We run small magnetron sputter guns that coat wafers with tellurium films for solar cell and infrared sensor research. We need a high purity tellurium sputtering target, the consumable that the gun wears away, to fit the 2 inch guns we already own.

1. Fit: it must drop into a round gun seat with a bore of 51.0 to 51.8 mm. A threaded clamp ring with an opening of 44.8 to 48.8 mm holds it from the front. Any bore may come with any ring. The ring accepts a total thickness of 3.0 to 3.4 mm.
2. Clamping: the ring is tightened by hand, with up to 500 N, against a flat copper seat cooled by water at 20 °C.
3. Power: 15 W of radio frequency power, continuously, without cracking. About 80% of the heat enters in a ring 26 mm in mean diameter and 8 mm wide. Full power must be reached within 5 minutes.
4. Life: the wear groove must be able to reach 2 mm deep before the target is changed.
5. Purity: no single impurity above 20 ppm and no more than 150 ppm in total, certified for each lot. Nothing else may get into the film.
6. Vacuum: the chamber must pump down to 2 × 10⁻⁶ mbar before argon is let in.
7. Changing: laboratory staff change targets at the gun, by hand. They have no soldering equipment.
8. Return: worn targets go back for refining, and we don't want to take them apart first.
9. Volume and price: 300 a year, in lots of about 25, at no more than €250 each.

---

## What the gun asks of a brittle material

Tellurium is brittle, conducts heat poorly (2 to 3 W/m·K) and expands by about 18 µm/m·K. It melts at 449.5 °C, but uneven heating will crack it long before that. So the cases that matter are heat through the thickness, the clamp force and the fit in the worst pair of bore and ring.

At 15 W, the heated ring takes 0.8 × 15 = 12 W over π × 26 × 8 = 653 mm², or about 18,400 W/m². That is the figure to design for. The mean over the whole face is much lower.

## Bare disc or bonded plate

The ring accepts 3.4 mm at most, and 2 mm of that must be free to wear away. I weigh three ways of getting the heat into the seat.

| Option | Heat path | Wear depth and return | Result |
|---|---|---|---|
| Tellurium soldered to a copper plate | Best | A 2 mm plate leaves 1.4 mm of tellurium at most. A 1 mm plate and 0.2 mm of solder leave 2.2 mm, so a 2 mm groove stops 0.2 mm from the solder. The remainder holds copper and solder. | Loses on life and return, and adds a plate and a bonding step to the price |
| Bare disc, clamped dry | Poor and uncertain: about 200 to 1,000 W/m²·K at the back | All the thickness can be tellurium; one material to return | Loses at 15 W |
| Bare disc on conductive vacuum paste | About 10,000 W/m²·K at the back | All the thickness can be tellurium; the paste wipes off | Chosen |

The dry joint loses on heat. Ignoring sideways spread, 18,400 / 200 gives a 92 K step at the back under the heated ring. Paste cuts this to 18,400 / 10,000 = 1.8 K. Staff can spread it by hand, and it also carries the radio frequency current across the whole back.

The product is therefore one solid disc with no plate, hole or step. The gun's own ring holds it, so it needs no fastening.

## A diameter for every bore and ring

The disc has to enter a 51.0 mm bore and still be caught all round by a ring with a 48.8 mm opening, even when it lies against one side of a 51.8 mm bore.

- **50.0 mm** fails. It can sit 0.9 mm off centre, so its near edge is at 25.0 − 0.9 = 24.1 mm, inside the ring's 24.4 mm radius.
- **50.8 mm** works. It can sit 0.5 mm off centre, which leaves 25.4 − 0.5 − 24.4 = 0.5 mm under the ring.

I choose 50.8 mm, the usual 2 inch size, ground to ±0.1 mm. At 50.7 mm the least cover is 0.4 mm. At 50.9 mm the tightest bore leaves 0.1 mm of play across the diameter. Heating from 20 to 100 °C widens the disc by 50.8 × 18 × 10⁻⁶ × 80 = 0.07 mm, so it stays free even then, provided its grains point in mixed directions: tellurium expands much more across its crystal axis than along it. Slow freezing tends to line the grains up, and the call-out doesn't ask for mixed ones yet; it must before release.

## A thickness for wear and heat

More thickness gives more life but a larger temperature drop. I take 3.18 mm ±0.1 mm, the usual 1/8 inch size, which stays inside the ring's 3.0 to 3.4 mm. The disc is to be changed with about 0.8 mm left under the groove. The thinnest disc then gives 3.08 − 0.8 = 2.28 mm of wear.

Ignoring sideways spread, the drop through the disc under the heated ring is 18,400 × 0.00318 / 2 = 29 K. With 1.8 K across the paste and the seat at 20 °C, the hottest place is at about 51 °C.

I estimate the tension on paste at up to 9.4 MPa at 20 W, and in proportion about 7 MPa at 15 W. I assume a strength of 11 MPa. Dry, the estimate reaches about 15 MPa at 15 W, so a dry disc may crack. I rate the disc at 20 W with its whole back on paste, or bonded, and at 9 W clamped dry.

Heat crosses the disc in about 0.00318² × 6240 × 200 / 2 = 6 s. A ramp of 5 W a minute adds only 0.5 W in that time, so heating up is no harsher than steady running. It reaches 15 W in 3 minutes.

## Flat faces under the clamp

With the widest ring opening, the ring bears on π/4 × (50.8² − 48.8²) = 156 mm². At 500 N the mean pressure is 3.2 MPa, and 3.4 MPa on a 50.7 mm disc. This goes straight through into the seat only if the back is flat; a bowed disc would be bent as the ring is tightened. I ask for a ground back, flat within 0.01 mm, and a ground front, so that the ring and seat both meet plain surfaces. The edges are square.

## Solid tellurium without pores

Hot pressed powder reaches only about 94 to 97% density. In a disc of 6,445 mm³, that leaves 190 to 390 mm³ of pores to hold gas, and it needs a press die that 300 discs a year don't justify. A billet frozen slowly from the melt is denser and needs no die.

The billet is melted in graphite sealed in quartz, because molten tellurium attacks steel and copper moulds. Slices of 3.78 mm with a 0.4 mm saw cut give about 23 blanks from 100 mm of billet, close to one lot.

| Piece | Count | Material | Process | What the process asks of the shape |
|---|---|---|---|---|
| Target | 1 | Tellurium 99.99%, each impurity under 10 ppm and all under 100 ppm | Slice from a melt-grown billet, grind all over, clean for vacuum | Plain round section, straight rim, flat faces, 0.3 mm of stock a side |

The rim is ground first, then the back, then the front, with equal stock off both faces to keep the disc flat. Grinding is wet and enclosed, because the dust is toxic. The disc stays bare: a coat or ink on its front would end up in the film. With no blind hole or recess, it rinses clean and traps no gas.

## Fitting it in the gun

There are no bought parts in the product. The paste is a consumable that the laboratory would have to supply; it has still to be asked.

1. Isolate the power, vent the chamber, remove the ring, lift out the worn disc and wipe the seat.
2. Spread conductive vacuum paste thinly over the whole back.
3. Lay the disc on the seat and tighten the ring lightly by hand.
4. Start the water, pump down, let in the argon and raise the power by 5 W a minute.

## Check against the brief

| Need | Verdict |
|---|---|
| 1. Fit | Met: at least 0.1 mm of play cold and, with mixed grain directions, 0.03 mm at 100 °C (not shown until the call-out secures them); at least 0.4 mm of ring cover; 3.08 to 3.28 mm thick |
| 2. Clamping, 500 N | Mean pressure 3.4 MPa at most; to be tested on real seats |
| 3. Power, 15 W | To be tested: estimated tension about 7 MPa against an assumed 11 MPa, on paste only. The ramp is met, at 3 minutes |
| 4. Groove 2 mm deep | To be tested: the thickness allows at least 2.28 mm with 0.8 mm left, but that remainder is to be proved in a gun |
| 5. Purity | Impurity limits met by the material call-out: under 10 ppm each and 100 ppm in total, certified by lot. Whether the paste adds anything to the film is to be tested |
| 6. Vacuum, 2 × 10⁻⁶ mbar | To be tested; the disc is specified for 1 × 10⁻⁶ mbar |
| 7. Changed by hand | Fitting met: paste and the gun's own ring, no solder. Lifting a worn disc off its paste by hand is to be tested |
| 8. Return | Met: one material, with paste to wipe off |
| 9. 300 a year, €250 | Not costed; choosing a bare disc and a sliced billet serves the price, but the cost per disc in lots of 25 has to be worked out before release |

The weak spots come from leaving out the plate. Without paste the limit is 9 W, which misses the 15 W need. This stays open until the laboratory agrees to use paste at every change; if it won't, the joint to the seat must be redesigned. At their full ratings, 20 W pasted and 9 W dry, the estimated margin against cracking is only about 1.2, on an assumed strength. The first lot should be run in a gun before the ratings are relied on. The disc is also fragile in the hand: held only at its rim, I estimate that it breaks at about 45 N on a point in the middle when new, and at far less once worn. It must not be pressed there or dropped.

design.py (build123d, millimetres) builds the pieces and their assembly, and ends with product, the parts list, where each made piece names the folder of its shop programs. Its other words: bodies: what moves as one, the first standing still; order: each copy with the way it comes from, and how far; part_of: the larger machine; yearly: how many are made in a year; spec: the ratings, loads, sizes and flows of such a product.

FILE: design.py
"""Unbonded 2 inch tellurium sputtering target, clamped on thermal paste in a magnetron gun."""

from math import pi

from build123d import *


DIAMETER = 50.8  # 2 inch target, for a gun seat of 51.0 to 51.8
THICKNESS = 3.18  # 1/8 inch target, clamped by the gun's ring
DENSITY = 6.24  # g/cm3, tellurium

# The call-out of the piece list and of the process sheet
CALL_OUT = {
    "make_from": "tellurium 99.99% (Te 4N), melt-grown billet, no substitute",
    "purity": "each impurity under 10 ppm, all under 100 ppm, certified by lot",
    "material": "crystal silicon",
    "material_note": "the shop's grade only selects the saw and grind route; issue no silicon",
}


def make_target():
    """A square-edged disc: the back, at z = 0, lies on the cooled seat; the front faces the plasma."""
    with BuildPart() as target:
        with BuildSketch():  # plain flat back
            Circle(DIAMETER / 2)
        extrude(amount=THICKNESS)
    return target.part


if __name__ == "__main__":
    assembly = Compound(children=[
        Location((0, 0, 0)) * make_target(),  # Target-1
    ])

product = {
    "name": "Tellurium sputtering target, 2 inch",
    "yearly": 300,
    "part_of": "magnetron sputter gun",
    "pieces": {"Target": {"folder": "target", **CALL_OUT, "finish": "#c6c4c0 ground tellurium"}},
    "bodies": {"target": ["Target-1"]},
    "order": [{"put": ["Target-1"]}],
    "spec": {
        "size": [DIAMETER, DIAMETER, THICKNESS],
        "grams": round(pi / 4 * DIAMETER**2 * THICKNESS * DENSITY / 1000),
        "mates": [["Target-1", f"target {DIAMETER}"]],
        "vacuum": ["Target-1"],
        "mbar": 1e-6,
        "meets": ["Ar plasma"],
        "watts": 20,  # RF, 1 W/cm2
        "watts_only_if": "the whole back lies on conductive vacuum paste, or is bonded, on a water-cooled seat",
        "watts_clamped_dry": 9,
        "ramp_watts_per_minute": 5,
        "range_c": [15, 100],
    },
}
